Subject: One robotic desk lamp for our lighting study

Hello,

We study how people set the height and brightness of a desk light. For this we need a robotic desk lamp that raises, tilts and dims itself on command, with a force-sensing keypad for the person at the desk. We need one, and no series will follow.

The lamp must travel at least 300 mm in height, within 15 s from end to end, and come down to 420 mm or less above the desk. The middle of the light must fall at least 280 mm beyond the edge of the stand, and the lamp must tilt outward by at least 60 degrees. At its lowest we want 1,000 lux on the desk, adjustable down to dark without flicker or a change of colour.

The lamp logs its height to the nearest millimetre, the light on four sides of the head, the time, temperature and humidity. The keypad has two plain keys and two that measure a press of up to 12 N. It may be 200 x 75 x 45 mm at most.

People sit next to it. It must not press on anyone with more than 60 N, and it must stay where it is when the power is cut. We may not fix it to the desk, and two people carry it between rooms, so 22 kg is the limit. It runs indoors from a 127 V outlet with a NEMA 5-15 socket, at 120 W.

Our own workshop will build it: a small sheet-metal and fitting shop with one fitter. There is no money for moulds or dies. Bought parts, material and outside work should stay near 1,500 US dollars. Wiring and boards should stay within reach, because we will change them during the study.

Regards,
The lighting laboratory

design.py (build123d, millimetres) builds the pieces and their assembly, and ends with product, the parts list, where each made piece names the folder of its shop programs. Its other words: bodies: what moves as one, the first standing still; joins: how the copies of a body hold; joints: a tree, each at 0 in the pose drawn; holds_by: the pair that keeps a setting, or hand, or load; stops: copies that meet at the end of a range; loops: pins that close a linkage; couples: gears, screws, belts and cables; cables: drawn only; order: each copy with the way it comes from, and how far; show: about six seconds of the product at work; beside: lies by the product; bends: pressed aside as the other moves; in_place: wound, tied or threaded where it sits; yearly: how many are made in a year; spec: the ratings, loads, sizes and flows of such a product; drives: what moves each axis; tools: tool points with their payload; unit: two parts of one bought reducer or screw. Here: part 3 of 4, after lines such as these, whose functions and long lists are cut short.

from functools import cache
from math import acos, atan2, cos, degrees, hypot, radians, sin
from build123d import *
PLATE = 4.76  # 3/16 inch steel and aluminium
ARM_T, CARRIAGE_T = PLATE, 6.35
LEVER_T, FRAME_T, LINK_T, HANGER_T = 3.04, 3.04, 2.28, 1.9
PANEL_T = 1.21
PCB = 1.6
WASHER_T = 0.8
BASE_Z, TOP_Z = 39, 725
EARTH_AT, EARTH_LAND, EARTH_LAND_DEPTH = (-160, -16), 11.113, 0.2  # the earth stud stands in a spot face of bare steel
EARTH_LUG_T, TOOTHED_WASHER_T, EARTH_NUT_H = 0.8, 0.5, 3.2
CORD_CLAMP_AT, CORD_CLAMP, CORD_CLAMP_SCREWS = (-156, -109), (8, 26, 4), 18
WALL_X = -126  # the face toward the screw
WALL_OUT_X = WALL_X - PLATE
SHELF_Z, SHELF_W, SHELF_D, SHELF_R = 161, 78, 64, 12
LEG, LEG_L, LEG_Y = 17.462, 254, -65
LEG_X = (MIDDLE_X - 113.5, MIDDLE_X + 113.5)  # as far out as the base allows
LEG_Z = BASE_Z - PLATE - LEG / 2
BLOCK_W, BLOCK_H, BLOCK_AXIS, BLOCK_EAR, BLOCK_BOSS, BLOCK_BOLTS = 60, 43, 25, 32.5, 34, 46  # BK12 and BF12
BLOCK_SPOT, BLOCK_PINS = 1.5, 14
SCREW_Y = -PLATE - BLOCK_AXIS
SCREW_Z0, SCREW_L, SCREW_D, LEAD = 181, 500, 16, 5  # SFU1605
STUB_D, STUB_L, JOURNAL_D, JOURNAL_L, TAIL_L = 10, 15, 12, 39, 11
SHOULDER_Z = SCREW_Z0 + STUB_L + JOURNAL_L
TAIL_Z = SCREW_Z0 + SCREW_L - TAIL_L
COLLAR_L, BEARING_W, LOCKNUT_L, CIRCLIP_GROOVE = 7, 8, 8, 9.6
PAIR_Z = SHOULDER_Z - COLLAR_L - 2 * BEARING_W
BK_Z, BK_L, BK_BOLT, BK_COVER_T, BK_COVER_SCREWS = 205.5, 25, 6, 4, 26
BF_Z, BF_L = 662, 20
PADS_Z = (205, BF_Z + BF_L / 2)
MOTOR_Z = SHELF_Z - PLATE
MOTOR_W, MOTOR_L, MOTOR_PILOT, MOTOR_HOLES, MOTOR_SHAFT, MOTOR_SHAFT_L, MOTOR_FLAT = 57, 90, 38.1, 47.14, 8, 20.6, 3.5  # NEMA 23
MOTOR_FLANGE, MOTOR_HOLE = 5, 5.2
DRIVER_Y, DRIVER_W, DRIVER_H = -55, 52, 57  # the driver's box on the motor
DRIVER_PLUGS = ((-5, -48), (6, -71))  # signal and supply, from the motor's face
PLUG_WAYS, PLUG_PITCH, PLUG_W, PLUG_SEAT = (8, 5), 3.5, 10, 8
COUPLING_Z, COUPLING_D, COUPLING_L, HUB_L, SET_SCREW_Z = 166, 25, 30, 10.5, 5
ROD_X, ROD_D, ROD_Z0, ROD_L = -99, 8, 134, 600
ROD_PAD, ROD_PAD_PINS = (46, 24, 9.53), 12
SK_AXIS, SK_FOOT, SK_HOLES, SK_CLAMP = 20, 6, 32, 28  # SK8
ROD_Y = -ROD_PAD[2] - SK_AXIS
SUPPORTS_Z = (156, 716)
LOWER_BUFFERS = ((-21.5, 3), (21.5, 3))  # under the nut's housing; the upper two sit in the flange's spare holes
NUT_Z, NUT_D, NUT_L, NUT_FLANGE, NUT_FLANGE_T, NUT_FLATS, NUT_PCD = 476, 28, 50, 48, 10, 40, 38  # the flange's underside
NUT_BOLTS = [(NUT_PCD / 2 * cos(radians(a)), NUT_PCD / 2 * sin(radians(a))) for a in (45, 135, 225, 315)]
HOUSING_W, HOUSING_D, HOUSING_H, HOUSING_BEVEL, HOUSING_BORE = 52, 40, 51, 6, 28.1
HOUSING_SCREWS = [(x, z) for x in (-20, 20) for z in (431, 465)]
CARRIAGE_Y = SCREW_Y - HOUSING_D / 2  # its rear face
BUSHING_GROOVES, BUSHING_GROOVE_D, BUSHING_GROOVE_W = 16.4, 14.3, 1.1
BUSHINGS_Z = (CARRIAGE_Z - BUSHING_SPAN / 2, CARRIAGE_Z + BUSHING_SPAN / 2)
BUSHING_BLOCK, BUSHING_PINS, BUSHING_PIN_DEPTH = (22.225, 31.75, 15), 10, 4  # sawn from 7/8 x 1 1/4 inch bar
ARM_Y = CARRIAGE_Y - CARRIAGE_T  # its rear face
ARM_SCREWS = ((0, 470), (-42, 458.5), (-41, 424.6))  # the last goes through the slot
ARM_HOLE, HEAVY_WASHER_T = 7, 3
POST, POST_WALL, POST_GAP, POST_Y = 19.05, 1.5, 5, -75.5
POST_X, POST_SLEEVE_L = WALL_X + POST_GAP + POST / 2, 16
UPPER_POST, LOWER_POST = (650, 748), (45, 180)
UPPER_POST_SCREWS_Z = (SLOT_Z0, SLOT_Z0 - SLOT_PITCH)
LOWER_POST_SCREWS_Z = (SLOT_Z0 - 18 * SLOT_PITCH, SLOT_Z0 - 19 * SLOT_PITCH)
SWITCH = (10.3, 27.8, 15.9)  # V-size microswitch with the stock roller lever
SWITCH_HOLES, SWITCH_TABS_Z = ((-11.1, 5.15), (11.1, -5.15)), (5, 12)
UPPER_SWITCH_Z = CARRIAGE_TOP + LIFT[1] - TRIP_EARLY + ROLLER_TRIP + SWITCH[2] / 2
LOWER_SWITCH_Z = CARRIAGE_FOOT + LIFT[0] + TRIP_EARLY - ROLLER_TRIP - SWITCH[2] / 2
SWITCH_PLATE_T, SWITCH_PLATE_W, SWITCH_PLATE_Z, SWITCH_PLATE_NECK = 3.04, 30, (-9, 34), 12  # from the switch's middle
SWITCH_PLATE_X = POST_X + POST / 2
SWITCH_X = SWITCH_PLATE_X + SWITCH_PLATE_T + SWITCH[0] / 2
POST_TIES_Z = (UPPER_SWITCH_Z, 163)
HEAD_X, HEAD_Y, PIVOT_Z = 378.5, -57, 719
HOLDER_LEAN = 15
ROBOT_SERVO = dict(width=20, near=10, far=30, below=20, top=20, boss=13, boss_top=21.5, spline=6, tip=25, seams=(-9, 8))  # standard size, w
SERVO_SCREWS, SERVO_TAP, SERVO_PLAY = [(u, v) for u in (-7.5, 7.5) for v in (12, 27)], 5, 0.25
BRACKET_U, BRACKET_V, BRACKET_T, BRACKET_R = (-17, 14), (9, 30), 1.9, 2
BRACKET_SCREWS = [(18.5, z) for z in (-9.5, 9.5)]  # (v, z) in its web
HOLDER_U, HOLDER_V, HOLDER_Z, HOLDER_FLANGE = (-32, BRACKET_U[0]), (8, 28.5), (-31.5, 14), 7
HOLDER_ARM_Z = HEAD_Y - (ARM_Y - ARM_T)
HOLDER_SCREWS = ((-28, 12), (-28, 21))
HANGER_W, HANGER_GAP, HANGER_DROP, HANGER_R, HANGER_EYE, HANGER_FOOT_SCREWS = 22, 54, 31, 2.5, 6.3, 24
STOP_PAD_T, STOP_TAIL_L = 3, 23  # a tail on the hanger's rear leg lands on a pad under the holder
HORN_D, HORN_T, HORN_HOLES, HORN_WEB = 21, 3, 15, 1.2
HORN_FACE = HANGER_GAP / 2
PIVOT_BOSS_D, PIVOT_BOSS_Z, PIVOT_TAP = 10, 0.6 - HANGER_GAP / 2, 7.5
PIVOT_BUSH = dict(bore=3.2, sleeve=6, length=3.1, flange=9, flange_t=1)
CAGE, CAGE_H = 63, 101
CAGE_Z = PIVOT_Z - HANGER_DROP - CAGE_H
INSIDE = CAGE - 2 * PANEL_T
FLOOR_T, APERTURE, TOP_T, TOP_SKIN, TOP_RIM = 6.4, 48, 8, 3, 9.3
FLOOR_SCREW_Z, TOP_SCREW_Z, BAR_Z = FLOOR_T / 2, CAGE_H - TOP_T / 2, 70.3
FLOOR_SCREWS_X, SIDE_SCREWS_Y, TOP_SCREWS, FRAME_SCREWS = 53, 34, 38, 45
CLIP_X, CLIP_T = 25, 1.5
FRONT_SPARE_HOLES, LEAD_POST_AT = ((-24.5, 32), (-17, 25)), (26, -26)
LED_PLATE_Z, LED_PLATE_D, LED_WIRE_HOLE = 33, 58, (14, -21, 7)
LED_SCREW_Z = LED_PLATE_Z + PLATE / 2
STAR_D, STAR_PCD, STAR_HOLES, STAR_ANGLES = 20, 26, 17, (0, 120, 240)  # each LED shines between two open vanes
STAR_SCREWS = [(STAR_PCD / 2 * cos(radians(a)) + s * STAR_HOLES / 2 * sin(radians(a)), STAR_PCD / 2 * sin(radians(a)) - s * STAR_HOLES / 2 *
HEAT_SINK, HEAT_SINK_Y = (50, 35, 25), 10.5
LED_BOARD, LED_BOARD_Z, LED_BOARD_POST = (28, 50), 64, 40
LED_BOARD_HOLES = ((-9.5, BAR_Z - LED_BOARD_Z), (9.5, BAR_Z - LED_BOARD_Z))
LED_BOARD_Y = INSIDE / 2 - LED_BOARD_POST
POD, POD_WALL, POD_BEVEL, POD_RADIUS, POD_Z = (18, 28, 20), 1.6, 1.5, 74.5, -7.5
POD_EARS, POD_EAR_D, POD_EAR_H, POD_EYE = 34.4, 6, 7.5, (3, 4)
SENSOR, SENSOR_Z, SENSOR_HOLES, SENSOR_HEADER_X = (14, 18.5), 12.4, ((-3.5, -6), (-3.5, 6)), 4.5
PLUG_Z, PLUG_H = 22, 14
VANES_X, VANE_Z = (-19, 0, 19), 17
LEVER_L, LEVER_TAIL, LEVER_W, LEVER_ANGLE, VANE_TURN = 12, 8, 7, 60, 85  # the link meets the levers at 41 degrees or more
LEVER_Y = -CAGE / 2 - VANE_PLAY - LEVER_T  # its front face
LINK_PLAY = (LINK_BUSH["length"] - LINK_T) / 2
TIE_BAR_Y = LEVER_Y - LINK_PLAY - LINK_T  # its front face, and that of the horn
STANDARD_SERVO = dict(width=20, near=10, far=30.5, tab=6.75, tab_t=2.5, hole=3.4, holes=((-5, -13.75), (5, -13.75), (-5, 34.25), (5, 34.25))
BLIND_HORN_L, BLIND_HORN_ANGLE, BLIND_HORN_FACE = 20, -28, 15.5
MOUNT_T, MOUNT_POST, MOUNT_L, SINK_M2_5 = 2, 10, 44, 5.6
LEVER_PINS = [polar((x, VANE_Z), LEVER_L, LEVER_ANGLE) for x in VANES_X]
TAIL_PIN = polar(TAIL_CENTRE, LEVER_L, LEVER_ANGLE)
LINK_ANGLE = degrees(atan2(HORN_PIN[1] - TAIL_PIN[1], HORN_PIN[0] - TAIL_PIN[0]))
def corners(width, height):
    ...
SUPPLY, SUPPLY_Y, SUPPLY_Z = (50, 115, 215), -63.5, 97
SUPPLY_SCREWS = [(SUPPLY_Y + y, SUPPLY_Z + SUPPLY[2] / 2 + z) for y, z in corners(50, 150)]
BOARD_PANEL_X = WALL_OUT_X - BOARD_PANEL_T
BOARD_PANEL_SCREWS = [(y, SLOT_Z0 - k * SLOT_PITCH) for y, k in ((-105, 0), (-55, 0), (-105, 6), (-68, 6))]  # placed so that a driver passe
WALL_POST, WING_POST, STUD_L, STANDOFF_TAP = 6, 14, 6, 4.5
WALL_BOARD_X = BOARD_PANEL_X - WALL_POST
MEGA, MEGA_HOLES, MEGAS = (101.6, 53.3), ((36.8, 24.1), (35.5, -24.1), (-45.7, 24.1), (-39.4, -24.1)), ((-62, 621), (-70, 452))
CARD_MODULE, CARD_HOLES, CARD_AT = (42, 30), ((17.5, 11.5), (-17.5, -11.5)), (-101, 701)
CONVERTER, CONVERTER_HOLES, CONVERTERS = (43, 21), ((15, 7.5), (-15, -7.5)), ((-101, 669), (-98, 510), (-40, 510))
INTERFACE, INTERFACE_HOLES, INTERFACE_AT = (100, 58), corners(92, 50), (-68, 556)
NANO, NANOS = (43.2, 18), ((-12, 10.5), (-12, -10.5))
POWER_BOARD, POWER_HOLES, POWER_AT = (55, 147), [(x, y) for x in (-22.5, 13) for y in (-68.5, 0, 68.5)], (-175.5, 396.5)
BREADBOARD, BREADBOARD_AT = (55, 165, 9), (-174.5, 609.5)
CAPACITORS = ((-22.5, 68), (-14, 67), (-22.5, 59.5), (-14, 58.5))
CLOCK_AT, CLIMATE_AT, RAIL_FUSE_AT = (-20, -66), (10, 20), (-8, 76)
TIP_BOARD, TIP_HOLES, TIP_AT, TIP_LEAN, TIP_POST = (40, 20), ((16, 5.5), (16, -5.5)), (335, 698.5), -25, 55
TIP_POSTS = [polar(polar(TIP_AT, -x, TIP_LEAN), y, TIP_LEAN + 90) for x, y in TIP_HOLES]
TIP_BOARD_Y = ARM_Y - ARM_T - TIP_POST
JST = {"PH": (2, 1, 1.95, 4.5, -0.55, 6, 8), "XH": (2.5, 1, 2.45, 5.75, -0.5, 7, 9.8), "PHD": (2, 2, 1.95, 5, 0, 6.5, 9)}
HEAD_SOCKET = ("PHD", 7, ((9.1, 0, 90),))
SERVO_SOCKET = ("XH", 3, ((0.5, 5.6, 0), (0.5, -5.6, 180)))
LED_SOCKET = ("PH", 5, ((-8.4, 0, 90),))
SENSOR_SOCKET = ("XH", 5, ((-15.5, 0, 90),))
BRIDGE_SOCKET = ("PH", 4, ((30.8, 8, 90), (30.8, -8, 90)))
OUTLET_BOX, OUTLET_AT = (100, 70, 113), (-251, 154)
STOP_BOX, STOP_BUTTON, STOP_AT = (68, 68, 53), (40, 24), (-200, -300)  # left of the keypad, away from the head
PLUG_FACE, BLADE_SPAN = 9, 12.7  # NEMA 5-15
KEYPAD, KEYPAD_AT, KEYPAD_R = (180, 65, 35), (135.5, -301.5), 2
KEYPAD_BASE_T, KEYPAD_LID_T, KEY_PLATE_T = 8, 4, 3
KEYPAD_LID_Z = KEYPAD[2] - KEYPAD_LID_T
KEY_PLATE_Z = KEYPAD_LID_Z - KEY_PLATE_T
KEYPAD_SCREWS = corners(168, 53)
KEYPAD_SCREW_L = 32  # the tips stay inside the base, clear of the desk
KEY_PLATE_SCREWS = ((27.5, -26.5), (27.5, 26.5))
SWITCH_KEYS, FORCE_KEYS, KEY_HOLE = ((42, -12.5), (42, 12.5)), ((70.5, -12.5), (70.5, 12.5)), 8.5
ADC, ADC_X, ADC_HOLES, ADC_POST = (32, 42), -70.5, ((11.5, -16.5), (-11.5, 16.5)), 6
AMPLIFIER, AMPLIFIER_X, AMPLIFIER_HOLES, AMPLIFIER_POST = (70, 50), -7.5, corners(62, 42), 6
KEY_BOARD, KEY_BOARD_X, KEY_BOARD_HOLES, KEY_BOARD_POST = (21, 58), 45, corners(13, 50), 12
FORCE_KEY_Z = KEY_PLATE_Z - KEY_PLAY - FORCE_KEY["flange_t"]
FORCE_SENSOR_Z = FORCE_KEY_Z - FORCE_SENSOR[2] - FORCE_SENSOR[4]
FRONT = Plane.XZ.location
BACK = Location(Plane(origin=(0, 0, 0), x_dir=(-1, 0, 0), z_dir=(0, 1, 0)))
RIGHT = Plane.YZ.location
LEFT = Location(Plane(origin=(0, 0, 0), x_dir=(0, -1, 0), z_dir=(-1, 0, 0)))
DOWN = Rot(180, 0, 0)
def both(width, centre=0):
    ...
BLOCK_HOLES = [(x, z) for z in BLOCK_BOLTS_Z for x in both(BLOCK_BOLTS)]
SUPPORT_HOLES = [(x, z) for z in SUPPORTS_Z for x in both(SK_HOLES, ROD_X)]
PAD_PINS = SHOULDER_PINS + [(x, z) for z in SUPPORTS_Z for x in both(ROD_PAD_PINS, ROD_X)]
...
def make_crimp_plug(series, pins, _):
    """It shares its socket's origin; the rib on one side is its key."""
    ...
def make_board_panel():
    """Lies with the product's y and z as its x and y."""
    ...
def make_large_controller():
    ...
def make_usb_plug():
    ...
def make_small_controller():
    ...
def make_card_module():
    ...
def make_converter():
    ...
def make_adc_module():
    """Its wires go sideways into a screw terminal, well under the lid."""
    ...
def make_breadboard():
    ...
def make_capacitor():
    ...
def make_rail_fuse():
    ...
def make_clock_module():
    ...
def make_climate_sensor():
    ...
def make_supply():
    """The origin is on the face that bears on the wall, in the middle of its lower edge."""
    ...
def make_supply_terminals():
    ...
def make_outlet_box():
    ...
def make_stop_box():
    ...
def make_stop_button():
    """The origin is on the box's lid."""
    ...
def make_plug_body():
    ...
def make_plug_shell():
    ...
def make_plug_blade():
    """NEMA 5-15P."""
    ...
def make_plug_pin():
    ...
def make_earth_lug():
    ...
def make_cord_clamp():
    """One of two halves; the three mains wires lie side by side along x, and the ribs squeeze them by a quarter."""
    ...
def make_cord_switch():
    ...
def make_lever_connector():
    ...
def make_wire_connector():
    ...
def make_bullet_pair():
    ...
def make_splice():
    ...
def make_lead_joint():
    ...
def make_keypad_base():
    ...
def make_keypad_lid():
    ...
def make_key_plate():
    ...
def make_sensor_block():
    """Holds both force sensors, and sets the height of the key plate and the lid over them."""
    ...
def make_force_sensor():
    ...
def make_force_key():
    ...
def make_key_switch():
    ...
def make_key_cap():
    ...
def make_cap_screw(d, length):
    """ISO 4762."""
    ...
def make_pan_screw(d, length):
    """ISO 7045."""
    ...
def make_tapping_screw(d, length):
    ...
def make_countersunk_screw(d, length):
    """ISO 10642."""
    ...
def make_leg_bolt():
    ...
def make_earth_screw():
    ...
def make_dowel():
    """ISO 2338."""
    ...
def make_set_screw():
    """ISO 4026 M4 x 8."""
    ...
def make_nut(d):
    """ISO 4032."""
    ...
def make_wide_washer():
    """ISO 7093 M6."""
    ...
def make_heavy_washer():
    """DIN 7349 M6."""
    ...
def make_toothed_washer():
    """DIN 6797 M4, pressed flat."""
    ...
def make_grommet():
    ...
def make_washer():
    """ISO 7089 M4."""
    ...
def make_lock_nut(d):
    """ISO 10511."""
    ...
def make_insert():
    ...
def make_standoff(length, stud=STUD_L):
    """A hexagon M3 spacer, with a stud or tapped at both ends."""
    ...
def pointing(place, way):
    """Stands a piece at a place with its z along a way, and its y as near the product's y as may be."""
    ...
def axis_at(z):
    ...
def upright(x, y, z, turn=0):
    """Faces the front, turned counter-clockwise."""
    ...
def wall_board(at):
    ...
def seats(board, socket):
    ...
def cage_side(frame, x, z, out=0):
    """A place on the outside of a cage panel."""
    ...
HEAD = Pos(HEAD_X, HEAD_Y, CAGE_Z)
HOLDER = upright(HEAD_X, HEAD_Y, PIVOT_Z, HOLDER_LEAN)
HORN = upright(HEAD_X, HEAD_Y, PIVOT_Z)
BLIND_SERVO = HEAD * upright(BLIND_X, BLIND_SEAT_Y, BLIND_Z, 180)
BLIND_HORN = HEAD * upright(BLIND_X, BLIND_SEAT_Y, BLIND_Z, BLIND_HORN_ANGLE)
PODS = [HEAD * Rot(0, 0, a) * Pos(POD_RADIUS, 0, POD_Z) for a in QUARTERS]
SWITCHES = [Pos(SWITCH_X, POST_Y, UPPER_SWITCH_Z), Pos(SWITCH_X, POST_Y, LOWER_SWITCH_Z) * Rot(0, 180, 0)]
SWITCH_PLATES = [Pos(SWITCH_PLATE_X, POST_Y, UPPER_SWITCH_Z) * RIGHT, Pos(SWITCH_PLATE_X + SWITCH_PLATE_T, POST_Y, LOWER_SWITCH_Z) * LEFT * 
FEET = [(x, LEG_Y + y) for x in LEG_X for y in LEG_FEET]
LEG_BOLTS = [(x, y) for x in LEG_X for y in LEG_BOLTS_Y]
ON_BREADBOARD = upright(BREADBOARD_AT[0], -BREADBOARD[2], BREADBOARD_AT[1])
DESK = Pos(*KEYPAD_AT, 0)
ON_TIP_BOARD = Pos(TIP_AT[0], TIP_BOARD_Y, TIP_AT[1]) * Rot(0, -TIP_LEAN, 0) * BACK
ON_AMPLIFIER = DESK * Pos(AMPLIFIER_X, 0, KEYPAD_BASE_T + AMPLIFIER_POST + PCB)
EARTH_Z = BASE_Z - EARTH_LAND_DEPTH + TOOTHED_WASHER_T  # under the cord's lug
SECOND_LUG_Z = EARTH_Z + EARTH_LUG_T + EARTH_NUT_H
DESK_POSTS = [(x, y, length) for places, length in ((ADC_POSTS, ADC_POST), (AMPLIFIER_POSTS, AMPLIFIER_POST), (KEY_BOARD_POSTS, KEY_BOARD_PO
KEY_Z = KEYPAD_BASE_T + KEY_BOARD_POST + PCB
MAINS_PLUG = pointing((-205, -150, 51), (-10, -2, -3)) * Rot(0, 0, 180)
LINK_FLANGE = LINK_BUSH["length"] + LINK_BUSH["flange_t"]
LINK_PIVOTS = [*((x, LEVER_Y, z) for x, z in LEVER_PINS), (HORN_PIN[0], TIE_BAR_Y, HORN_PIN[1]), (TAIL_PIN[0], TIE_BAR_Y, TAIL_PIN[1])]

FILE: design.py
if __name__ == "__main__":

    def each(piece, places):
        return [place * piece for place in places]

    assembly = Compound(children=[
        Pos(0, 0, BASE_Z - PLATE) * make_base_plate(),  # Base plate-1
        upright(0, PLATE, 0) * make_drive_plate(),  # Drive plate-1
        Pos(WALL_OUT_X, 0, 0) * RIGHT * make_wall(),  # Wall-1
        Pos(0, 0, MOTOR_Z) * make_motor_shelf(),  # Motor shelf-1
        upright(0, 0, PADS_Z[0]) * make_lower_pad(),  # Lower pad-1
        upright(0, 0, PADS_Z[1]) * make_upper_pad(),  # Upper pad-1
        *each(make_rod_pad(), [upright(ROD_X, 0, z) for z in SUPPORTS_Z]),  # Rod pad
        *each(make_dowel(), [upright(x, PLATE, z) for x, z in PAD_PINS]),  # Pad dowel
        *each(make_leg(), [Pos(x, LEG_Y, LEG_Z) for x in LEG_X]),  # Leg
        *each(make_wide_washer(), [Pos(x, y, BASE_Z) for x, y in LEG_BOLTS]),  # Leg washer
        *each(make_leg_bolt(), [Pos(x, y, BASE_Z + 1.6) for x, y in LEG_BOLTS]),  # Leg bolt
        *each(make_foot_pad(), [Pos(x, y, 0) for x, y in FEET]),  # Foot pad
        *each(make_foot_stud(), [Pos(x, y, 0) for x, y in FEET]),  # Foot stud
        *each(make_nut(8), [Pos(x, y, BASE_Z - PLATE) for x, y in FEET]),  # Foot nut

        axis_at(MOTOR_Z) * make_motor(),  # Lift motor-1
        axis_at(MOTOR_Z) * make_motor_rotor(),  # Lift rotor-1
        axis_at(MOTOR_Z) * upright(DRIVER_PLUGS[0][0], DRIVER_Y + PLUG_SEAT, DRIVER_PLUGS[0][1]) * make_signal_plug(),  # Signal plug-1
        axis_at(MOTOR_Z) * upright(DRIVER_PLUGS[1][0], DRIVER_Y + PLUG_SEAT, DRIVER_PLUGS[1][1]) * make_supply_plug(),  # Supply plug-1
        upright(-18, -100.5, 100.5) * make_buzzer(),  # Buzzer-1
        *each(make_cap_screw(5, 20), [axis_at(SHELF_Z) * Pos(x, y) for x, y in corners(MOTOR_HOLES, MOTOR_HOLES)]),  # Motor screw
        *each(make_lock_nut(5), [axis_at(MOTOR_Z - MOTOR_FLANGE) * Pos(x, y) * Rot(0, 0, degrees(atan2(y, x)) - 90) * DOWN for x, y in corners(MOTOR_HOLES, MOTOR_HOLES)]),  # Motor nut
        axis_at(COUPLING_Z) * make_motor_hub(),  # Motor hub-1
        axis_at(COUPLING_Z + HUB_L) * make_spider(),  # Spider-1
        axis_at(COUPLING_Z + COUPLING_L) * Rot(0, 180, 0) * make_screw_hub(),  # Screw hub-1
        *each(make_set_screw(), [upright(0, SCREW_Y - MOTOR_FLAT - 8, COUPLING_Z + SET_SCREW_Z), upright(0, SCREW_Y - STUB_D / 2 - 7.5, COUPLING_Z + COUPLING_L - SET_SCREW_Z)]),  # Set screw
        axis_at(SCREW_Z0) * make_ball_screw(),  # Ball screw-1
        axis_at(BK_Z) * make_fixed_block(),  # Fixed block-1
        axis_at(BK_Z + BK_L) * make_block_cover(),  # Block cover-1
        *each(make_cap_screw(3, 8), [axis_at(BK_Z + BK_L + 1) * Pos(x, y) for x, y in corners(BK_COVER_SCREWS, BK_COVER_SCREWS)]),  # Block cover screw
        *each(make_thrust_inner_ring(), [axis_at(PAIR_Z + k * BEARING_W) for k in range(2)]),  # Thrust inner ring
        *each(make_thrust_outer_ring(), [axis_at(PAIR_Z + k * BEARING_W) for k in range(2)]),  # Thrust outer ring
        *each(make_collar(), [axis_at(PAIR_Z - COLLAR_L), axis_at(SHOULDER_Z - COLLAR_L)]),  # Collar
        axis_at(PAIR_Z - COLLAR_L - LOCKNUT_L) * make_locknut(),  # Locknut-1
        axis_at(BF_Z) * make_floating_block(),  # Floating block-1
        axis_at(TAIL_Z) * make_tail_inner_ring(),  # Tail inner ring-1
        axis_at(TAIL_Z) * make_tail_outer_ring(),  # Tail outer ring-1
        axis_at(TAIL_Z + BEARING_W) * make_circlip(),  # Circlip-1
        *each(make_cap_screw(6, 45), [upright(x, -PLATE - BLOCK_EAR + BLOCK_SPOT, z) for x, z in BLOCK_HOLES]),  # Block screw
        Pos(ROD_X, ROD_Y, ROD_Z0) * make_guide_rod(),  # Guide rod-1
        *each(make_rod_support(), [Pos(ROD_X, ROD_Y, z) for z in SUPPORTS_Z]),  # Rod support
        *each(make_cap_screw(4, 12), [Pos(ROD_X + 5, ROD_Y + SK_AXIS - SK_CLAMP, z) * RIGHT for z in SUPPORTS_Z]),  # Clamp screw
        *each(make_cap_screw(5, 25), [upright(x, -ROD_PAD[2] - SK_FOOT, z) for x, z in SUPPORT_HOLES]),  # Support screw

        axis_at(NUT_Z) * make_ball_nut(),  # Ball nut-1
        axis_at(NUT_Z) * make_nut_housing(),  # Nut housing-1
        *each(make_cap_screw(5, 20), [axis_at(NUT_Z + NUT_FLANGE_T) * Pos(x, y) for x, y in NUT_BOLTS]),  # Flange screw
        *each(make_buffer(), [axis_at(NUT_Z + NUT_FLANGE_T) * Pos(x, 0) for x in both(NUT_PCD)] + [axis_at(NUT_Z - HOUSING_H) * Pos(x, y) * DOWN for x, y in LOWER_BUFFERS]),  # Buffer
        upright(0, CARRIAGE_Y, 0) * make_carriage_plate(),  # Carriage plate-1
        *each(make_dowel(), [Pos(x, CARRIAGE_Y - BUSHING_PIN_DEPTH, z) * BACK for x, z in CARRIAGE_PINS]),  # Carriage dowel
        *each(make_bushing_block(), [Pos(ROD_X, ROD_Y, z) for z in BUSHINGS_Z]),  # Bushing block
        *each(make_bushing(), [Pos(ROD_X, ROD_Y, z) for z in BUSHINGS_Z]),  # Linear bushing
        *each(make_bushing_circlip(), [Pos(ROD_X, ROD_Y, z - BUSHING_GROOVE_W / 2) for middle in BUSHINGS_Z for z in both(BUSHING_GROOVES, middle)]),  # Bushing circlip

        *each(make_countersunk_screw(4, 16), [upright(x, ARM_Y, z) for x, z in HOUSING_SCREWS]),  # Housing screw
        upright(0, ARM_Y, 0) * make_arm(),  # Arm-1
        *each(make_pan_screw(6, 12), [upright(x, ARM_Y - ARM_T, z) for x, z in ARM_SCREWS[:2]]),  # Arm screw
        upright(ARM_SCREWS[2][0], ARM_Y - ARM_T, ARM_SCREWS[2][1]) * make_heavy_washer(),  # Slot washer-1
        upright(ARM_SCREWS[2][0], ARM_Y - ARM_T - HEAVY_WASHER_T, ARM_SCREWS[2][1]) * make_pan_screw(6, 16),  # Slot screw-1

        Pos(POST_X, POST_Y, UPPER_POST[0]) * make_upper_post(),  # Upper post-1
        Pos(POST_X, POST_Y, LOWER_POST[0]) * make_lower_post(),  # Lower post-1
        *each(make_post_spacer(), [Pos(WALL_X, POST_Y, z) * RIGHT for z in UPPER_POST_SCREWS_Z + LOWER_POST_SCREWS_Z]),  # Post spacer
        *each(make_post_sleeve(), [Pos(POST_X - POST / 2 + POST_WALL, POST_Y, z) * RIGHT for z in UPPER_POST_SCREWS_Z + LOWER_POST_SCREWS_Z]),  # Post sleeve
        *each(make_pan_screw(4, 35), [Pos(POST_X + POST / 2, POST_Y, z) * RIGHT for z in UPPER_POST_SCREWS_Z + LOWER_POST_SCREWS_Z]),  # Post screw
        *each(make_nut(4), [Pos(WALL_OUT_X, POST_Y, z) * LEFT for z in UPPER_POST_SCREWS_Z + LOWER_POST_SCREWS_Z]),  # Post nut
        *each(make_post_tie(), [Pos(POST_X, POST_Y, z) for z in POST_TIES_Z]),  # Post tie
        *each(make_switch_plate(), SWITCH_PLATES),  # Switch plate
        *each(make_tapping_screw(2.9, 9.5), [Pos(SWITCH_PLATE_X + SWITCH_PLATE_T, POST_Y, z) * RIGHT for z in switch_slots(UPPER_SWITCH_Z, 1) + switch_slots(LOWER_SWITCH_Z, -1)]),  # Switch plate screw
        *each(make_limit_switch(), SWITCHES),  # Limit switch
        *each(make_switch_lever(), SWITCHES),  # Switch lever
        *each(make_pan_screw(3, 14), [Pos(SWITCH_X + SWITCH[0] / 2, POST_Y + y, middle + way * z) * RIGHT for middle, way in ((UPPER_SWITCH_Z, 1), (LOWER_SWITCH_Z, -1)) for y, z in SWITCH_HOLES]),  # Switch screw
        *each(make_crimp(), [at * upright(0, -SWITCH[1] / 2 - 1, SWITCH_TABS_Z[0]) for at in SWITCHES]),  # Blue crimp
        *each(make_crimp(), [at * upright(0, -SWITCH[1] / 2 - 1, SWITCH_TABS_Z[1]) for at in SWITCHES]),  # Red crimp

        HOLDER * make_servo_holder(),  # Servo holder-1
        *each(make_insert(), [HOLDER * Pos(u, v, HOLDER_ARM_Z) * DOWN for u, v in HOLDER_SCREWS] + [HOLDER * Pos(HOLDER_U[1], v, z) * RIGHT for v, z in BRACKET_SCREWS]),  # Holder insert
        HOLDER * Pos(HOLDER_U[1] - HOLDER_FLANGE / 2, HOLDER_V[0] - STOP_PAD_T / 2, HOLDER_Z[0] + HOLDER_FLANGE / 2) * make_stop_pad(),  # Stop pad-1
        *each(make_cap_screw(3, 10), [HOLDER * Pos(u, v, HOLDER_ARM_Z - ARM_T) * DOWN for u, v in HOLDER_SCREWS]),  # Holder screw
        HOLDER * make_servo_bracket(),  # Servo bracket-1
        *each(make_pan_screw(3, 8), [HOLDER * Pos(BRACKET_U[0] + BRACKET_T, v, z) * RIGHT for v, z in BRACKET_SCREWS]),  # Bracket screw
        HOLDER * make_tilt_servo(),  # Tilt servo-1
        HORN * make_tilt_output(),  # Tilt output-1
        *each(make_pan_screw(2, 6), [HOLDER * Pos(u, v) * side * Pos(0, 0, ROBOT_SERVO["top"] + BRACKET_T) for side in (Location(), DOWN) for u, v in SERVO_SCREWS]),  # Tilt servo screw
        HORN * make_round_horn(),  # Round horn-1
        HORN * Pos(0, 0, ROBOT_SERVO["tip"] + HORN_WEB) * make_pan_screw(3, 6),  # Round horn screw-1
        Pos(HEAD_X, HEAD_Y, PIVOT_Z) * make_hanger(),  # Hanger-1
        *each(make_pan_screw(2, 5), [HORN * Pos(x, y, HORN_FACE + HANGER_T) for x, y in HORN_SCREWS]),  # Hanger screw
        HORN * Pos(0, 0, PIVOT_BOSS_Z) * DOWN * make_pivot_bush(),  # Pivot bush-1
        HORN * Pos(0, 0, PIVOT_BOSS_Z - PIVOT_BUSH["length"] - PIVOT_BUSH["flange_t"]) * DOWN * make_cap_screw(3, 10),  # Pivot screw-1
        *each(make_standoff(TIP_POST), [upright(x, ARM_Y - ARM_T, z) for x, z in TIP_POSTS]),  # Tip standoff
        ON_TIP_BOARD * Pos(0, 0, -PCB) * make_tip_board(),  # Tip board-1
        *each(make_socket(*HEAD_SOCKET), seats(ON_TIP_BOARD, HEAD_SOCKET)),  # Head cable socket
        *each(make_crimp_plug(*HEAD_SOCKET), seats(ON_TIP_BOARD, HEAD_SOCKET)),  # Head cable plug
        *each(make_socket(*SERVO_SOCKET), seats(ON_TIP_BOARD, SERVO_SOCKET)),  # Servo socket
        *each(make_crimp_plug(*SERVO_SOCKET), seats(ON_TIP_BOARD, SERVO_SOCKET)),  # Servo plug
        *each(make_socket(*LED_SOCKET), seats(ON_TIP_BOARD, LED_SOCKET)),  # LED socket
        *each(make_crimp_plug(*LED_SOCKET), seats(ON_TIP_BOARD, LED_SOCKET)),  # LED plug
        *each(make_socket(*SENSOR_SOCKET), seats(ON_TIP_BOARD, SENSOR_SOCKET)),  # Sensor lead socket
        *each(make_crimp_plug(*SENSOR_SOCKET), seats(ON_TIP_BOARD, SENSOR_SOCKET)),  # Sensor lead plug
        *each(make_pan_screw(3, 5), [upright(x, TIP_BOARD_Y - PCB, z) for x, z in TIP_POSTS]),  # Tip board screw

        HEAD * make_cage_floor(),  # Cage floor-1
        HEAD * Pos(0, 0, CAGE_H - TOP_T) * make_cage_top(),  # Cage top-1
        *each(make_insert(), [HEAD * Pos(0, y, CAGE_H) for y in both(HANGER_FOOT_SCREWS)]),  # Top insert
        HEAD * Pos(*LEAD_POST_AT, CAGE_H - TOP_T) * DOWN * make_pan_screw(3, 16),  # Lead post-1
        HEAD * Pos(*LEAD_POST_AT, CAGE_H) * make_nut(3),  # Lead post nut-1
        *each(make_pan_screw(3, 8), [HEAD * Pos(0, y, CAGE_H + HANGER_T) for y in both(HANGER_FOOT_SCREWS)]),  # Hanger foot screw
        cage_side(FRONT, 0, 0, -PANEL_T) * make_front_panel(),  # Front panel-1
        cage_side(BACK, 0, 0, -PANEL_T) * make_rear_panel(),  # Rear panel-1
        *each(make_side_panel(), [cage_side(frame, 0, 0, -PANEL_T) for frame in (LEFT, RIGHT)]),  # Side panel
        *each(make_tapping_screw(2.9, 9.5), [cage_side(frame, x, TOP_SCREW_Z) for frame in (LEFT, RIGHT, BACK, FRONT) for x in both(TOP_SCREWS)]),  # Top screw
        *each(make_tapping_screw(2.2, 6.5), [cage_side(frame, x, FLOOR_SCREW_Z) for frame, span in ((LEFT, SIDE_SCREWS_Y), (BACK, FLOOR_SCREWS_X), (FRONT, FLOOR_SCREWS_X)) for x in both(span)]),  # Floor screw
        HEAD * Pos(0, 0, LED_PLATE_Z) * make_led_plate(),  # LED plate-1
        HEAD * Pos(*LED_WIRE_HOLE[:2], LED_PLATE_Z + PLATE) * make_grommet(),  # Grommet-1
        *each(make_pan_screw(2.5, 6), [cage_side(LEFT, y, LED_SCREW_Z) for y in both(SIDE_SCREWS_Y)]),  # LED plate screw
        *each(make_led_star(), [HEAD * Rot(0, 0, a - 90) * Pos(0, STAR_PCD / 2, LED_PLATE_Z) * DOWN for a in STAR_ANGLES]),  # LED module
        *each(make_pan_screw(2.5, 6), [HEAD * Pos(x, y, LED_PLATE_Z - PCB) * DOWN for x, y in STAR_SCREWS]),  # LED screw
        HEAD * Pos(0, HEAT_SINK_Y, LED_PLATE_Z + PLATE) * make_heat_sink(),  # Heat sink-1
        *each(make_standoff(LED_BOARD_POST, 0), [HEAD * upright(x, INSIDE / 2, BAR_Z) for x, _ in LED_BOARD_HOLES]),  # LED standoff
        *each(make_pan_screw(3, 5), [cage_side(BACK, x, BAR_Z) for x, _ in LED_BOARD_HOLES]),  # Rear panel screw
        HEAD * upright(0, LED_BOARD_Y, LED_BOARD_Z) * make_led_board(),  # LED board-1
        *each(make_pan_screw(3, 5), [HEAD * upright(x, LED_BOARD_Y - PCB, BAR_Z) for x, _ in LED_BOARD_HOLES]),  # LED board screw
        HEAD * Pos(CLIP_X, -INSIDE / 2, BAR_Z) * BACK * make_cable_clip(),  # Cable clip-1
        cage_side(FRONT, CLIP_X, BAR_Z) * make_pan_screw(3, 6),  # Clip screw-1
        HEAD * Pos(CLIP_X, CLIP_T - INSIDE / 2, BAR_Z) * BACK * make_nut(3),  # Clip nut-1
        HEAD * make_dome(),  # Dome-1
        HEAD * Pos(0, 0, -FRAME_T) * make_sensor_frame(),  # Sensor frame-1
        *each(make_tapping_screw(2.2, 9.5), [HEAD * Pos(x, y, -FRAME_T) * DOWN for x, y in corners(FRAME_SCREWS, FRAME_SCREWS)]),  # Frame screw
        *each(make_sensor_pod(), PODS),  # Sensor pod
        *each(make_tapping_screw(2.2, 9.5), [pod * Pos(0, y, -POD_Z - FRAME_T) * DOWN for pod in PODS for y in both(POD_EARS)]),  # Pod screw
        *each(make_light_sensor(), [pod * Pos(0, 0, SENSOR_Z) for pod in PODS]),  # Light sensor
        *each(make_tapping_screw(2.2, 9.5), [pod * Pos(x, y, SENSOR_Z) * DOWN for pod in PODS for x, y in SENSOR_HOLES]),  # Sensor screw
        *each(make_sensor_plug(), [pod * Pos(SENSOR_HEADER_X, 0, PLUG_Z) for pod in PODS]),  # Sensor plug

        BLIND_SERVO * make_servo_mount(),  # Servo mount-1
        cage_side(RIGHT, SIDE_SCREWS_Y / 2, FLOOR_SCREW_Z, MOUNT_T) * make_tapping_screw(2.2, 9.5),  # Lower mount screw-1
        cage_side(RIGHT, SIDE_SCREWS_Y / 2, LED_SCREW_Z, MOUNT_T) * make_pan_screw(2.5, 8),  # Upper mount screw-1
        cage_side(RIGHT, -SIDE_SCREWS_Y / 2, LED_SCREW_Z, MOUNT_T) * make_countersunk_screw(2.5, 8),  # Front mount screw-1
        BLIND_SERVO * make_blind_servo(),  # Blind servo-1
        BLIND_HORN * make_blind_output(),  # Blind output-1
        *each(make_tapping_screw(2.9, 9.5), [BLIND_SERVO * Pos(u, v, STANDARD_SERVO["tab_t"]) for u, v in STANDARD_SERVO["holes"]]),  # Blind servo screw
        BLIND_HORN * make_blind_horn(),  # Blind horn-1
        BLIND_HORN * Pos(0, 0, BLIND_HORN_FACE) * make_pan_screw(3, 8),  # Blind horn screw-1
        *each(make_vane(), [HEAD * upright(x, 0, VANE_Z) for x in VANES_X]),  # Vane
        *each(make_lever(), [HEAD * upright(x, LEVER_Y + LEVER_T, VANE_Z, LEVER_ANGLE) for x in VANES_X]),  # Lever
        HEAD * upright(LEVER_PINS[1][0], TIE_BAR_Y + LINK_T, LEVER_PINS[1][1]) * make_tie_bar(),  # Tie bar-1
        HEAD * upright(TAIL_PIN[0], TIE_BAR_Y - LINK_PLAY, TAIL_PIN[1], LINK_ANGLE) * make_link(),  # Link-1
        *each(make_link_bush(), [HEAD * upright(*at) for at in LINK_PIVOTS]),  # Link bush
        *each(make_pan_screw(2, 6), [HEAD * upright(*at) * Pos(0, 0, LINK_FLANGE) for at in LINK_PIVOTS]),  # Link screw

        Pos(WALL_OUT_X, SUPPLY_Y, SUPPLY_Z) * make_supply(),  # Power supply-1
        Pos(WALL_OUT_X, SUPPLY_Y, SUPPLY_Z) * make_supply_terminals(),  # Supply terminals-1
        *each(make_pan_screw(4, 10), [Pos(WALL_X, y, z) * RIGHT for y, z in SUPPLY_SCREWS]),  # Supply screw
        Pos(BOARD_PANEL_X, 0, 0) * RIGHT * make_board_panel(),  # Board panel-1
        *each(make_pan_screw(4, 16), [Pos(WALL_X, y, z) * RIGHT for y, z in BOARD_PANEL_SCREWS]),  # Panel screw
        *each(make_washer(), [Pos(BOARD_PANEL_X, y, z) * LEFT for y, z in BOARD_PANEL_SCREWS]),  # Panel washer
        *each(make_nut(4), [Pos(BOARD_PANEL_X - WASHER_T, y, z) * LEFT for y, z in BOARD_PANEL_SCREWS]),  # Panel nut
        *each(make_standoff(WALL_POST), [Pos(BOARD_PANEL_X, y, z) * LEFT for y, z in WALL_POSTS]),  # Wall standoff
        *each(make_pan_screw(3, 5), [Pos(WALL_BOARD_X - PCB, y, z) * LEFT for y, z in WALL_POSTS]),  # Wall board screw
        *each(make_large_controller(), [wall_board(at) for at in MEGAS]),  # Large controller
        wall_board(MEGAS[0]) * Pos(57, -11.4, PCB + 5.8) * make_usb_plug(),  # USB plug-1
        wall_board(CARD_AT) * make_card_module(),  # Card module-1
        *each(make_converter(), [wall_board(at) for at in CONVERTERS]),  # Converter
        wall_board(INTERFACE_AT) * make_interface_board(),  # Interface board-1
        *each(make_small_controller(), [wall_board(INTERFACE_AT) * Pos(x, y, PCB) for x, y in NANOS]),  # Small controller
        *each(make_standoff(WING_POST), [upright(x, 0, z) for x, z in WING_TAPS]),  # Wing standoff
        upright(POWER_AT[0], -WING_POST, POWER_AT[1]) * make_power_board(),  # Power board-1
        *each(make_pan_screw(3, 5), [upright(x, -WING_POST - PCB, z) for x, z in WING_TAPS]),  # Power board screw
        upright(BREADBOARD_AT[0], 0, BREADBOARD_AT[1]) * make_breadboard(),  # Breadboard-1
        *each(make_capacitor(), [ON_BREADBOARD * Pos(x, y) for x, y in CAPACITORS]),  # Capacitor
        ON_BREADBOARD * Pos(*RAIL_FUSE_AT) * make_rail_fuse(),  # Rail fuse-1
        ON_BREADBOARD * Pos(*CLOCK_AT) * make_clock_module(),  # Clock module-1
        ON_BREADBOARD * Pos(*CLIMATE_AT) * make_climate_sensor(),  # Climate sensor-1
        *each(make_lever_connector(), [pointing((-200, -100, 387), (1, 0, 6)), pointing((-207, -80, 368), (-1, 0, -5))]),  # Lever connector
        *each(make_wire_connector(), [pointing((-230, -95, 484), (-1, 0, 1)), pointing((-208, -70, 422), (3, 0, 1))]),  # Wire connector
        pointing((-176, -128, 534), (1, 0, 1)) * make_bullet_pair(),  # Bullet pair-1
        *each(make_splice(), [pointing((-230, -70, 636), (1, 0, 6)), pointing((331.5, -78, 726), (1, 0, 12))]),  # Splice
        *each(make_lead_joint(), [pointing((-8, -142, 8.5), (-6, -1, 0)), pointing((-121, -134, 10), (-4, -5, 0))]),  # Lead joint
        pointing((-175, -132, 87), (-2, 0, 3)) * make_cord_switch(),  # Cord switch-1
        MAINS_PLUG * make_plug_body(),  # Plug body-1
        MAINS_PLUG * make_plug_shell(),  # Plug shell-1
        *each(make_plug_blade(), [MAINS_PLUG * Pos(-4, y, PLUG_FACE) for y in both(BLADE_SPAN)]),  # Plug blade
        MAINS_PLUG * Pos(8, 0, PLUG_FACE) * make_plug_pin(),  # Plug pin-1
        Pos(*EARTH_AT, BASE_Z - PLATE) * DOWN * make_earth_screw(),  # Earth screw-1
        Pos(*EARTH_AT, BASE_Z - EARTH_LAND_DEPTH) * make_toothed_washer(),  # Earth washer-1
        *each(make_earth_lug(), [Pos(*EARTH_AT, EARTH_Z), Pos(*EARTH_AT, SECOND_LUG_Z) * Rot(0, 0, 60)]),  # Earth lug
        Pos(*EARTH_AT, EARTH_Z + EARTH_LUG_T) * make_nut(4),  # Earth nut-1
        Pos(*EARTH_AT, SECOND_LUG_Z + EARTH_LUG_T) * make_lock_nut(4),  # Earth lock nut-1
        *each(make_cord_clamp(), [Pos(*CORD_CLAMP_AT, BASE_Z), Pos(*CORD_CLAMP_AT, BASE_Z + 2 * CORD_CLAMP[2]) * DOWN]),  # Cord clamp
        *each(make_pan_screw(3, 12), [Pos(x, y, BASE_Z + 2 * CORD_CLAMP[2]) for x, y in CORD_CLAMP_TAPS]),  # Cord clamp screw
        Pos(*OUTLET_AT, 0) * make_outlet_box(),  # Outlet box-1
        Pos(*STOP_AT, 0) * make_stop_box(),  # Stop box-1
        Pos(*STOP_AT, STOP_BOX[2]) * make_stop_button(),  # Stop button-1

        DESK * make_keypad_base(),  # Keypad base-1
        *each(make_standoff(ADC_POST), [DESK * Pos(x, y, KEYPAD_BASE_T) for x, y in ADC_POSTS]),  # ADC standoff
        *each(make_standoff(AMPLIFIER_POST), [DESK * Pos(x, y, KEYPAD_BASE_T) for x, y in AMPLIFIER_POSTS]),  # Amplifier standoff
        *each(make_standoff(KEY_BOARD_POST), [DESK * Pos(x, y, KEYPAD_BASE_T) for x, y in KEY_BOARD_POSTS]),  # Key standoff
        DESK * Pos(ADC_X, 0, KEYPAD_BASE_T + ADC_POST) * make_adc_module(),  # ADC module-1
        ON_AMPLIFIER * Pos(0, 0, -PCB) * make_amplifier_board(),  # Amplifier board-1
        *each(make_socket(*BRIDGE_SOCKET), seats(ON_AMPLIFIER, BRIDGE_SOCKET)),  # Bridge socket
        *each(make_crimp_plug(*BRIDGE_SOCKET), seats(ON_AMPLIFIER, BRIDGE_SOCKET)),  # Bridge plug
        DESK * Pos(KEY_BOARD_X, 0, KEY_Z - PCB) * make_key_board(),  # Key board-1
        *each(make_pan_screw(3, 5), [DESK * Pos(x, y, KEYPAD_BASE_T + length + PCB) for x, y, length in DESK_POSTS]),  # Keypad board screw
        *each(make_key_switch(), [DESK * Pos(x, y, KEY_Z) for x, y in SWITCH_KEYS]),  # Key switch
        *each(make_key_cap(), [DESK * Pos(x, y, KEY_Z) for x, y in SWITCH_KEYS]),  # Key cap
        DESK * Pos(FORCE_KEYS[0][0], 0, KEYPAD_BASE_T) * make_sensor_block(),  # Sensor block-1
        *each(make_pan_screw(3, 16), [DESK * Pos(x, y, FORCE_SENSOR_Z) for x, y in BLOCK_SCREWS]),  # Sensor block screw
        *each(make_force_sensor(), [DESK * Pos(x, y, FORCE_SENSOR_Z) for x, y in FORCE_KEYS]),  # Force sensor
        *each(make_force_key(), [DESK * Pos(x, y, FORCE_KEY_Z) for x, y in FORCE_KEYS]),  # Force key
        DESK * Pos(0, 0, KEY_PLATE_Z) * make_key_plate(),  # Key plate-1
        DESK * Pos(0, 0, KEYPAD_LID_Z) * make_keypad_lid(),  # Keypad lid-1
        *each(make_pan_screw(2, 8), [DESK * Pos(x, y, KEY_PLATE_Z) * DOWN for x, y in KEY_PLATE_SCREWS]),  # Key plate screw
        *each(make_cap_screw(4, KEYPAD_SCREW_L), [DESK * Pos(x, y, KEYPAD[2]) for x, y in KEYPAD_SCREWS]),  # Keypad screw
        *each(make_nut(4), [DESK * Pos(x, y, KEY_PLATE_Z if x > 0 else KEYPAD_LID_Z) * DOWN for x, y in KEYPAD_SCREWS]),  # Keypad nut
    ])


# ================================================================ product
STEEL, ALUMINIUM, SHEET_ALUMINIUM = "mild steel S235", "aluminium 6061-T6", "aluminium 5052-H32"
BLACK, NYLON, BRIGHT, DARK = "#2b2b2d paint", "#262628 plastic", "zinc steel", "blackened steel"
PITCH = {2: 0.4, 2.5: 0.45, 3: 0.5, 4: 0.7, 5: 0.8, 6: 1, 8: 1.25, 12: 1}
X, Y, Z = (1, 0, 0), (0, 1, 0), (0, 0, 1)
FROM_LEFT, FROM_RIGHT, FROM_FRONT, FROM_BACK, FROM_BELOW, FROM_ABOVE = (-1, 0, 0), X, (0, -1, 0), Y, (0, 0, -1), Z
ACROSS_SERVO, UNDER_SERVO = ((cos(radians(a)), 0, sin(radians(a))) for a in (HOLDER_LEAN, HOLDER_LEAN - 90))


def made(name, material, finish, **more):
    return {name: {"folder": name.lower().replace(" ", "_"), "material": material, "finish": finish, **more}}


def bought(name, what, finish=None, grams=None, material=None, **more):
    given = {"bought": what, "finish": finish, "grams": grams, "material": material, **more}
    return {name: {key: value for key, value in given.items() if value is not None}}


def standard(what, finish, *names):
    return {name: {"bought": what, "finish": finish} for name in names}


def thread(d, z, places=((0, 0),), frame=Location(), male=False):
    """Threads between two heights along the frame's z."""
    end = lambda x, y, height: tuple(round(v, 3) for v in (frame * Pos(x, y, height)).position)
    return [{"male": male, "d": d, "pitch": PITCH[d], "from": end(x, y, z[0]), "to": end(x, y, z[1])} for x, y in places]


def standoff(name, length, finish="nickel"):
    return bought(name, f"hexagon standoff M3 x {length}, male and female", finish, round(0.14 * length, 1), "brass", threads=thread(3, (length, length - STANDOFF_TAP)) + thread(3, (0, -STUD_L), male=True))


def connector(name, socket, amps):
    """A keyed socket and its plug."""
    series, pins, _ = socket
    ways = pins * JST[series][1]
    return {**bought(f"{name} socket", f"shrouded socket JST {series}, {ways} ways, {amps} A", NYLON, round(0.1 * ways, 1), "PA6"),
            **bought(f"{name} plug", f"keyed crimp plug JST {series}, {ways} ways, {amps} A", NYLON, round(0.1 * ways, 1), "PA6")}


def copies(name, first, last=None):
    """The copies from first to last, or from 1 to first."""
    return [f"{name}-{k}" for k in (range(first, last + 1) if last else range(1, first + 1))]


def put(way, travel, *names):
    return {"put": [n for name in names for n in ([name] if isinstance(name, str) else name)], "from": way, "travel": travel}


def first(*names):
    return {"put": list(names)}


def group(name, *steps):
    return {"group": name, "steps": list(steps)}


def on_head(x, y, z):
    return HEAD_X + x, HEAD_Y + y, CAGE_Z + z


def from_plug(socket, k=0, along=0):
    """A wire's way from its pad on the tip board, through pin and crimp, to where it bends behind the plug."""
    seat, back = seats(ON_TIP_BOARD, socket)[k], JST[socket[0]][-1]
    return [tuple(round(v, 1) for v in (seat * Pos(along, 0, out)).position) for out in (0, back, back + 4)]


def pivot(name, on, moves, at, **more):
    return {"name": name, "type": "hinge", "on": on, "moves": moves, "at": on_head(*at), "axis": Y, **more}


def cable(d, colour, **runs):
    """A cable through points on each body in turn; at each it heads from the point before to the one after."""
    points = [(body, Vector(point)) for body, run in runs.items() for point in run]
    ways = [(points[min(k + 1, len(points) - 1)][1] - point).normalized() + (point - points[max(k - 1, 0)][1]).normalized() if 0 < k < len(points) - 1
            else points[max(k, 1)][1] - points[max(k, 1) - 1][1] for k, (_, point) in enumerate(points)]
    return {"d": d, "finish": f"{colour} plastic", "through": [[body, list(point), [round(v, 3) for v in way.normalized()]] for (body, point), way in zip(points, ways)]}


STEPPER = "NEMA 23 closed-loop stepper motor with encoder and driver built in, 24 V 3 A, 1.2 N m"
BALL_SCREW = "ball screw SFU1605 x 500 with flanged nut and wipers"
COUPLING = "jaw coupling 25 x 30, bores 8 and 10"
FIXED_END = "fixed end support BK12"
FLOATING_END = "floating end support BF12 with its ball bearing 6000"
THRUST_BEARING = "angular contact ball bearing 7001, 12 x 28 x 8, sealed"
FOOT = "levelling foot 78, fixed at right angles on its M8 stud"
LIMIT = "roller lever microswitch V-156, 250 V 15 A"

TILT_SERVO = "robot servo RDS3235, 40 x 20 x 40, with rear shaft, steel gears and aluminium middle shell, 7 V 2.3 A, 3.2 N m at stall"
BLIND_SERVO_NAME = "standard servo MG995, 7 V 1.2 A, 1 N m at stall"
SUPPLY_NAME = "enclosed power supply 127 V to 24 V 4.6 A and 5 V 4.6 A, 215 x 115 x 50, with fuse and terminal cover"
PLUG = "rewirable mains plug NEMA 5-15P, 127 V 15 A"
KEY = "tactile switch 6 x 6 with round cap, 12 V 50 mA"
STOP = "latching emergency stop button in its box, break contact for direct current, 24 V 6 A"
TIP_SOCKETS = ["Head cable socket-1", *copies("Servo socket", 2), "LED socket-1", "Sensor lead socket-1"]
TIP_PLUGS = [name.replace("socket", "plug") for name in TIP_SOCKETS]
GREY, RED, BLUE, YELLOW, ORANGE, WHITE, INK, GREEN, PURPLE = "#b4b2b0", "#d8323c", "#2f6fd0", "#e8c820", "#f07828", "#eeeeea", "#1c1c1e", "#2f9a62", "#8a64c0"

product = {
    "name": "Robotic desk lamp",
    "yearly": 1,
    "pieces": {
        **made("Base plate", STEEL, BLACK), **made("Drive plate", STEEL, BLACK), **made("Wall", STEEL, BLACK), **made("Motor shelf", STEEL, BLACK),
        **made("Lower pad", STEEL, BLACK), **made("Upper pad", STEEL, BLACK), **made("Rod pad", STEEL, BLACK), **made("Leg", STEEL, BLACK),
        **made("Carriage plate", STEEL, BLACK), **made("Bushing block", STEEL, BLACK), **made("Arm", STEEL, BLACK), **made("Nut housing", ALUMINIUM, "aluminium"),
        **made("Upper post", "aluminium 6063-T6", "#e4e2de paint"), **made("Lower post", "aluminium 6063-T6", "#e4e2de paint"), **made("Switch plate", SHEET_ALUMINIUM, "#e4e2de paint"), **made("Cord clamp", "PA12", NYLON),
        **made("Servo holder", "PA12", NYLON), **made("Servo bracket", SHEET_ALUMINIUM, BLACK), **made("Hanger", SHEET_ALUMINIUM, "white paint"), **made("Pivot bush", "phosphor bronze", "bronze"),
        **made("Cage floor", "PA12", NYLON), **made("Cage top", "PA12", NYLON), **made("Front panel", SHEET_ALUMINIUM, BLACK), **made("Rear panel", SHEET_ALUMINIUM, BLACK), **made("Side panel", SHEET_ALUMINIUM, BLACK),
        **made("LED plate", ALUMINIUM, "aluminium"), **made("Sensor frame", SHEET_ALUMINIUM, BLACK), **made("Sensor pod", "PA12", NYLON), **made("Servo mount", "PA12", NYLON),
        **made("Vane", "PA12", "#c8cacc paint"), **made("Lever", SHEET_ALUMINIUM, BLACK), **made("Tie bar", "stainless steel 304", BLACK), **made("Link", "stainless steel 304", "stainless steel"), **made("Link bush", "brass C360", "brass"),
        **made("Board panel", "acrylic", "clear"), **made("Keypad base", "acrylic", "#101012 plastic", threads=thread(4, (KEYPAD_BASE_T, 0), KEYPAD_SCREWS) + thread(3, (KEYPAD_BASE_T, 0), KEYPAD_TAPS)), **made("Keypad lid", "acrylic", "clear"), **made("Key plate", "acrylic", NYLON),
        **made("Sensor block", "PA12", NYLON), **made("Force key", ALUMINIUM, "aluminium"),
        **made("Power board", "FR4", "white plastic"), **made("Interface board", "FR4", "green plastic"), **made("Tip board", "FR4", "green plastic"),
        **made("LED board", "FR4", "green plastic"), **made("Amplifier board", "FR4", "green plastic"), **made("Key board", "FR4", "green plastic"),

        **bought("Foot pad", FOOT, NYLON, 30, "PA6"), **bought("Foot stud", FOOT, BRIGHT, 19, "steel", threads=thread(8, (13, 44), male=True)),
        **bought("Lift motor", STEPPER, NYLON, 850, "steel"), **bought("Lift rotor", STEPPER, "steel", 300, "steel"),
        **bought("Signal plug", "plug-in terminal block, 8 ways at 3.5, 8 A", "#62b878 plastic", 6, "PA6"), **bought("Supply plug", "plug-in terminal block, 5 ways at 3.5, 8 A", "#62b878 plastic", 4, "PA6"),
        **bought("Buzzer", "buzzer 12 x 9.5, 5 V 30 mA", NYLON, 2, "PBT"),
        **bought("Motor hub", COUPLING, "aluminium", 14, "aluminium", threads=thread(4, (MOTOR_SHAFT / 2, COUPLING_D / 2), [(0, SET_SCREW_Z)], FRONT)),
        **bought("Screw hub", COUPLING, "aluminium", 13, "aluminium", threads=thread(4, (STUB_D / 2, COUPLING_D / 2), [(0, SET_SCREW_Z)], FRONT)),
        **bought("Spider", COUPLING, "#e04a30 plastic", 2, "TPU"),
        **bought("Ball screw", BALL_SCREW, "polished steel", 650, "hardened steel", threads=thread(12, (STUB_L, STUB_L + 14), male=True)), **bought("Ball nut", BALL_SCREW, "polished steel", 190, "hardened steel"),
        **bought("Fixed block", FIXED_END, DARK, 270, "steel", threads=thread(3, (BK_L, BK_L - 9), corners(BK_COVER_SCREWS, BK_COVER_SCREWS))), **bought("Block cover", FIXED_END, DARK, 23, "steel"),
        **bought("Collar", "spacer collar 12 x 17 x 7", DARK, 6, "steel"), **bought("Locknut", "square locknut M12 x 1", DARK, 15, "steel", threads=thread(12, (0, LOCKNUT_L))),
        **bought("Thrust inner ring", THRUST_BEARING, "steel", 7, "bearing steel"), **bought("Thrust outer ring", THRUST_BEARING, "steel", 14, "bearing steel"),
        **bought("Floating block", FLOATING_END, DARK, 225, "steel"), **bought("Tail inner ring", FLOATING_END, "steel", 6, "bearing steel"), **bought("Tail outer ring", FLOATING_END, "steel", 13, "bearing steel"),
        **bought("Circlip", "circlip for a 10 mm shaft", DARK, 0.5, "spring steel", flexible=True), **bought("Bushing circlip", "circlip for a 15 mm shaft", DARK, 0.7, "spring steel", flexible=True),
        **bought("Buffer", "push-in rubber buffer 8 x 8 for a 5.5 mm hole", "black rubber", 0.6, "rubber"), **bought("Stop pad", "self-adhesive rubber pad 7 x 7 x 3", "black rubber", 0.2, "rubber"),
        **bought("Guide rod", "hardened and ground linear shaft 8 x 600", "chrome", 237, "hardened steel"), **bought("Linear bushing", "linear ball bushing LM8UU", "steel", 16, "bearing steel"),
        **bought("Rod support", "shaft support SK8", "aluminium", 24, "aluminium", threads=thread(4, (-0.6, -9), [(SK_AXIS - SK_CLAMP, 0)], RIGHT)),
        **bought("Limit switch", LIMIT, NYLON, 6, "PBT"), **bought("Switch lever", LIMIT, "stainless steel", 0.5, "stainless spring steel", flexible=True),
        **bought("Blue crimp", "insulated crimp receptacle 4.8, blue", f"{BLUE} plastic", 1, "brass"), **bought("Red crimp", "insulated crimp receptacle 4.8, red", f"{RED} plastic", 1, "brass"),
        **bought("Post spacer", "nylon spacer 4.3 x 10 x 5", "white plastic", 0.4, "PA6"), **bought("Post sleeve", "aluminium spacer 4.3 x 8 x 16", "aluminium", 1.5, "aluminium"), **bought("Post tie", "cable tie 2.5 x 100", "white plastic", 0.3, "PA6", flexible=True),
        **bought("Tilt servo", TILT_SERVO, NYLON, 56, "PA6", threads=thread(3, (PIVOT_BOSS_Z, PIVOT_BOSS_Z + PIVOT_TAP))
                 + [tap for side in (-1, 1) for tap in thread(2, (side * ROBOT_SERVO["top"], side * (ROBOT_SERVO["top"] - SERVO_TAP)), SERVO_SCREWS)]),
        **bought("Tilt output", TILT_SERVO, "steel", 4, "steel", threads=thread(3, (ROBOT_SERVO["tip"], ROBOT_SERVO["tip"] - 8))),
        **bought("Round horn", "round aluminium servo horn 21, tapped M2", "aluminium", 2.5, "aluminium", threads=thread(2, (HORN_FACE, HORN_FACE - HORN_T), HORN_SCREWS)),
        **bought("Blind servo", BLIND_SERVO_NAME, NYLON, 51, "PA6"), **bought("Blind output", BLIND_SERVO_NAME, "brass", 4, "brass", threads=thread(3, (STANDARD_SERVO["tip"], STANDARD_SERVO["tip"] - 8))),
        **bought("Blind horn", "aluminium servo horn, single arm 20, tapped M2", BLACK, 2, "aluminium", threads=thread(2, (BLIND_HORN_FACE, BLIND_HORN_FACE - 3), [(BLIND_HORN_L, 0)])),
        **bought("LED module", "white LED with a 60 degree lens on a 20 mm aluminium star, 9 V 3 W, 400 lm", "white plastic", 1.6, "aluminium"), **bought("Heat sink", "finned heat sink 50 x 35 x 25", "aluminium", 43, "aluminium"),
        **bought("Dome", "frosted lamp diffuser dome 54", "#ececec plastic", 5, "PC"), **bought("Cable clip", "P-clip 3.6", NYLON, 0.4, "PA6"),
        **bought("Light sensor", "light sensor module BH1750, 5 V 1 mA", "#1c4f9c plastic", 1.5, "FR4"), **bought("Sensor plug", "crimp socket housing, 5 ways at 2.54", NYLON, 0.6, "PA6"),
        **connector("Head cable", HEAD_SOCKET, 3), **connector("Servo", SERVO_SOCKET, 3), **connector("LED", LED_SOCKET, 2), **connector("Sensor lead", SENSOR_SOCKET, 3), **connector("Bridge", BRIDGE_SOCKET, 2),
        **bought("Power supply", SUPPLY_NAME, "aluminium", 800, "aluminium", threads=thread(4, (0, 6), [(SUPPLY_Y - y, z - SUPPLY_Z) for y, z in SUPPLY_SCREWS], LEFT)), **bought("Supply terminals", SUPPLY_NAME, NYLON, 25, "PBT"),
        **bought("Large controller", "Arduino Mega 2560 controller board, 5 V 0.5 W", "#14506e plastic", 37, "FR4"), **bought("Small controller", "Arduino Nano controller board, 5 V 0.1 W", "#1c4f9c plastic", 7, "FR4"),
        **bought("USB plug", "USB-B plug on its lead", NYLON, 8, "PVC"), **bought("Card module", "memory card module, SPI, 5 V 0.3 W", "#2a5fae plastic", 6, "FR4"),
        **bought("Converter", "step-down converter module XL4005, 24 V to 5, 7 or 12 V 5 A", "#2a5fae plastic", 12, "FR4"),
        **bought("Breadboard", "solderless breadboard 165 x 55, self-adhesive", "#e6e4dc plastic", 75, "ABS"), **bought("Capacitor", "electrolytic capacitor 220 uF 16 V", "#3a3a3e plastic", 1, "aluminium"),
        **bought("Rail fuse", "resettable fuse, radial, 60 V 0.3 A", "#e0b030 plastic", 0.3, "PA6"),
        **bought("Clock module", "real-time clock module DS3231, 5 V", "#2a5fae plastic", 8, "FR4"), **bought("Climate sensor", "temperature and humidity sensor DHT22, 5 V", "white plastic", 2.5, "ABS"),
        **bought("Lever connector", "lever wire connector, 5 ways, 32 A", "#a8a49c plastic", 7, "PA6"), **bought("Wire connector", "wire-to-wire connector pair, 3 ways, 5 A", "#cfe070 plastic", 4, "PA6"),
        **bought("Bullet pair", "insulated bullet connectors, pair, 10 A", f"{BLUE} plastic", 3, "PVC"), **bought("Splice", "heat-shrink sleeve 7 x 20", "#e8502c plastic", 1, "PVC"), **bought("Lead joint", "jumper lead plug and socket, 4 ways", NYLON, 1, "PA6"),
        **bought("Cord switch", "inline cord switch, two poles, 250 V 6 A", "#ece6c4 plastic", 18, "bakelite"),
        **bought("Plug body", PLUG, "#f0b820 plastic", 12, "PVC"), **bought("Plug shell", PLUG, BRIGHT, 18, "steel"), **bought("Plug blade", PLUG, "brass", 1.5, "brass"),
        **bought("Plug pin", PLUG, "brass", 2, "brass"), **bought("Earth lug", "crimp ring terminal M4", "tin", 1, "copper"), **standard("ISO4017 M4x20", BRIGHT, "Earth screw"), **standard("ISO10511 M4", BRIGHT, "Earth lock nut"),
        **bought("Outlet box", "mains outlet box with surge protector, 127 V 10 A", "#c4c6c8 plastic", 350, "ABS"),
        **bought("Stop box", STOP, "#f0b820 plastic", 120, "ABS"), **bought("Stop button", STOP, f"{RED} plastic", 30, "PA6"),
        **bought("ADC module", "16-bit four-channel converter module ADS1115 with screw terminals, 5 V", "#1e1e20 plastic", 8, "FR4"), **bought("Force sensor", "force sensor FSG015, 15 N, bridge of 3 kilohm, 2.4 mV/V/N", NYLON, 2, "PBT"),
        **bought("Key switch", KEY, NYLON, 0.3, "PA6"), **bought("Key cap", KEY, "#141416 plastic", 0.3, "ABS"),
        **standoff("Tip standoff", TIP_POST, NYLON), **standoff("Wall standoff", WALL_POST), **standoff("Wing standoff", WING_POST),
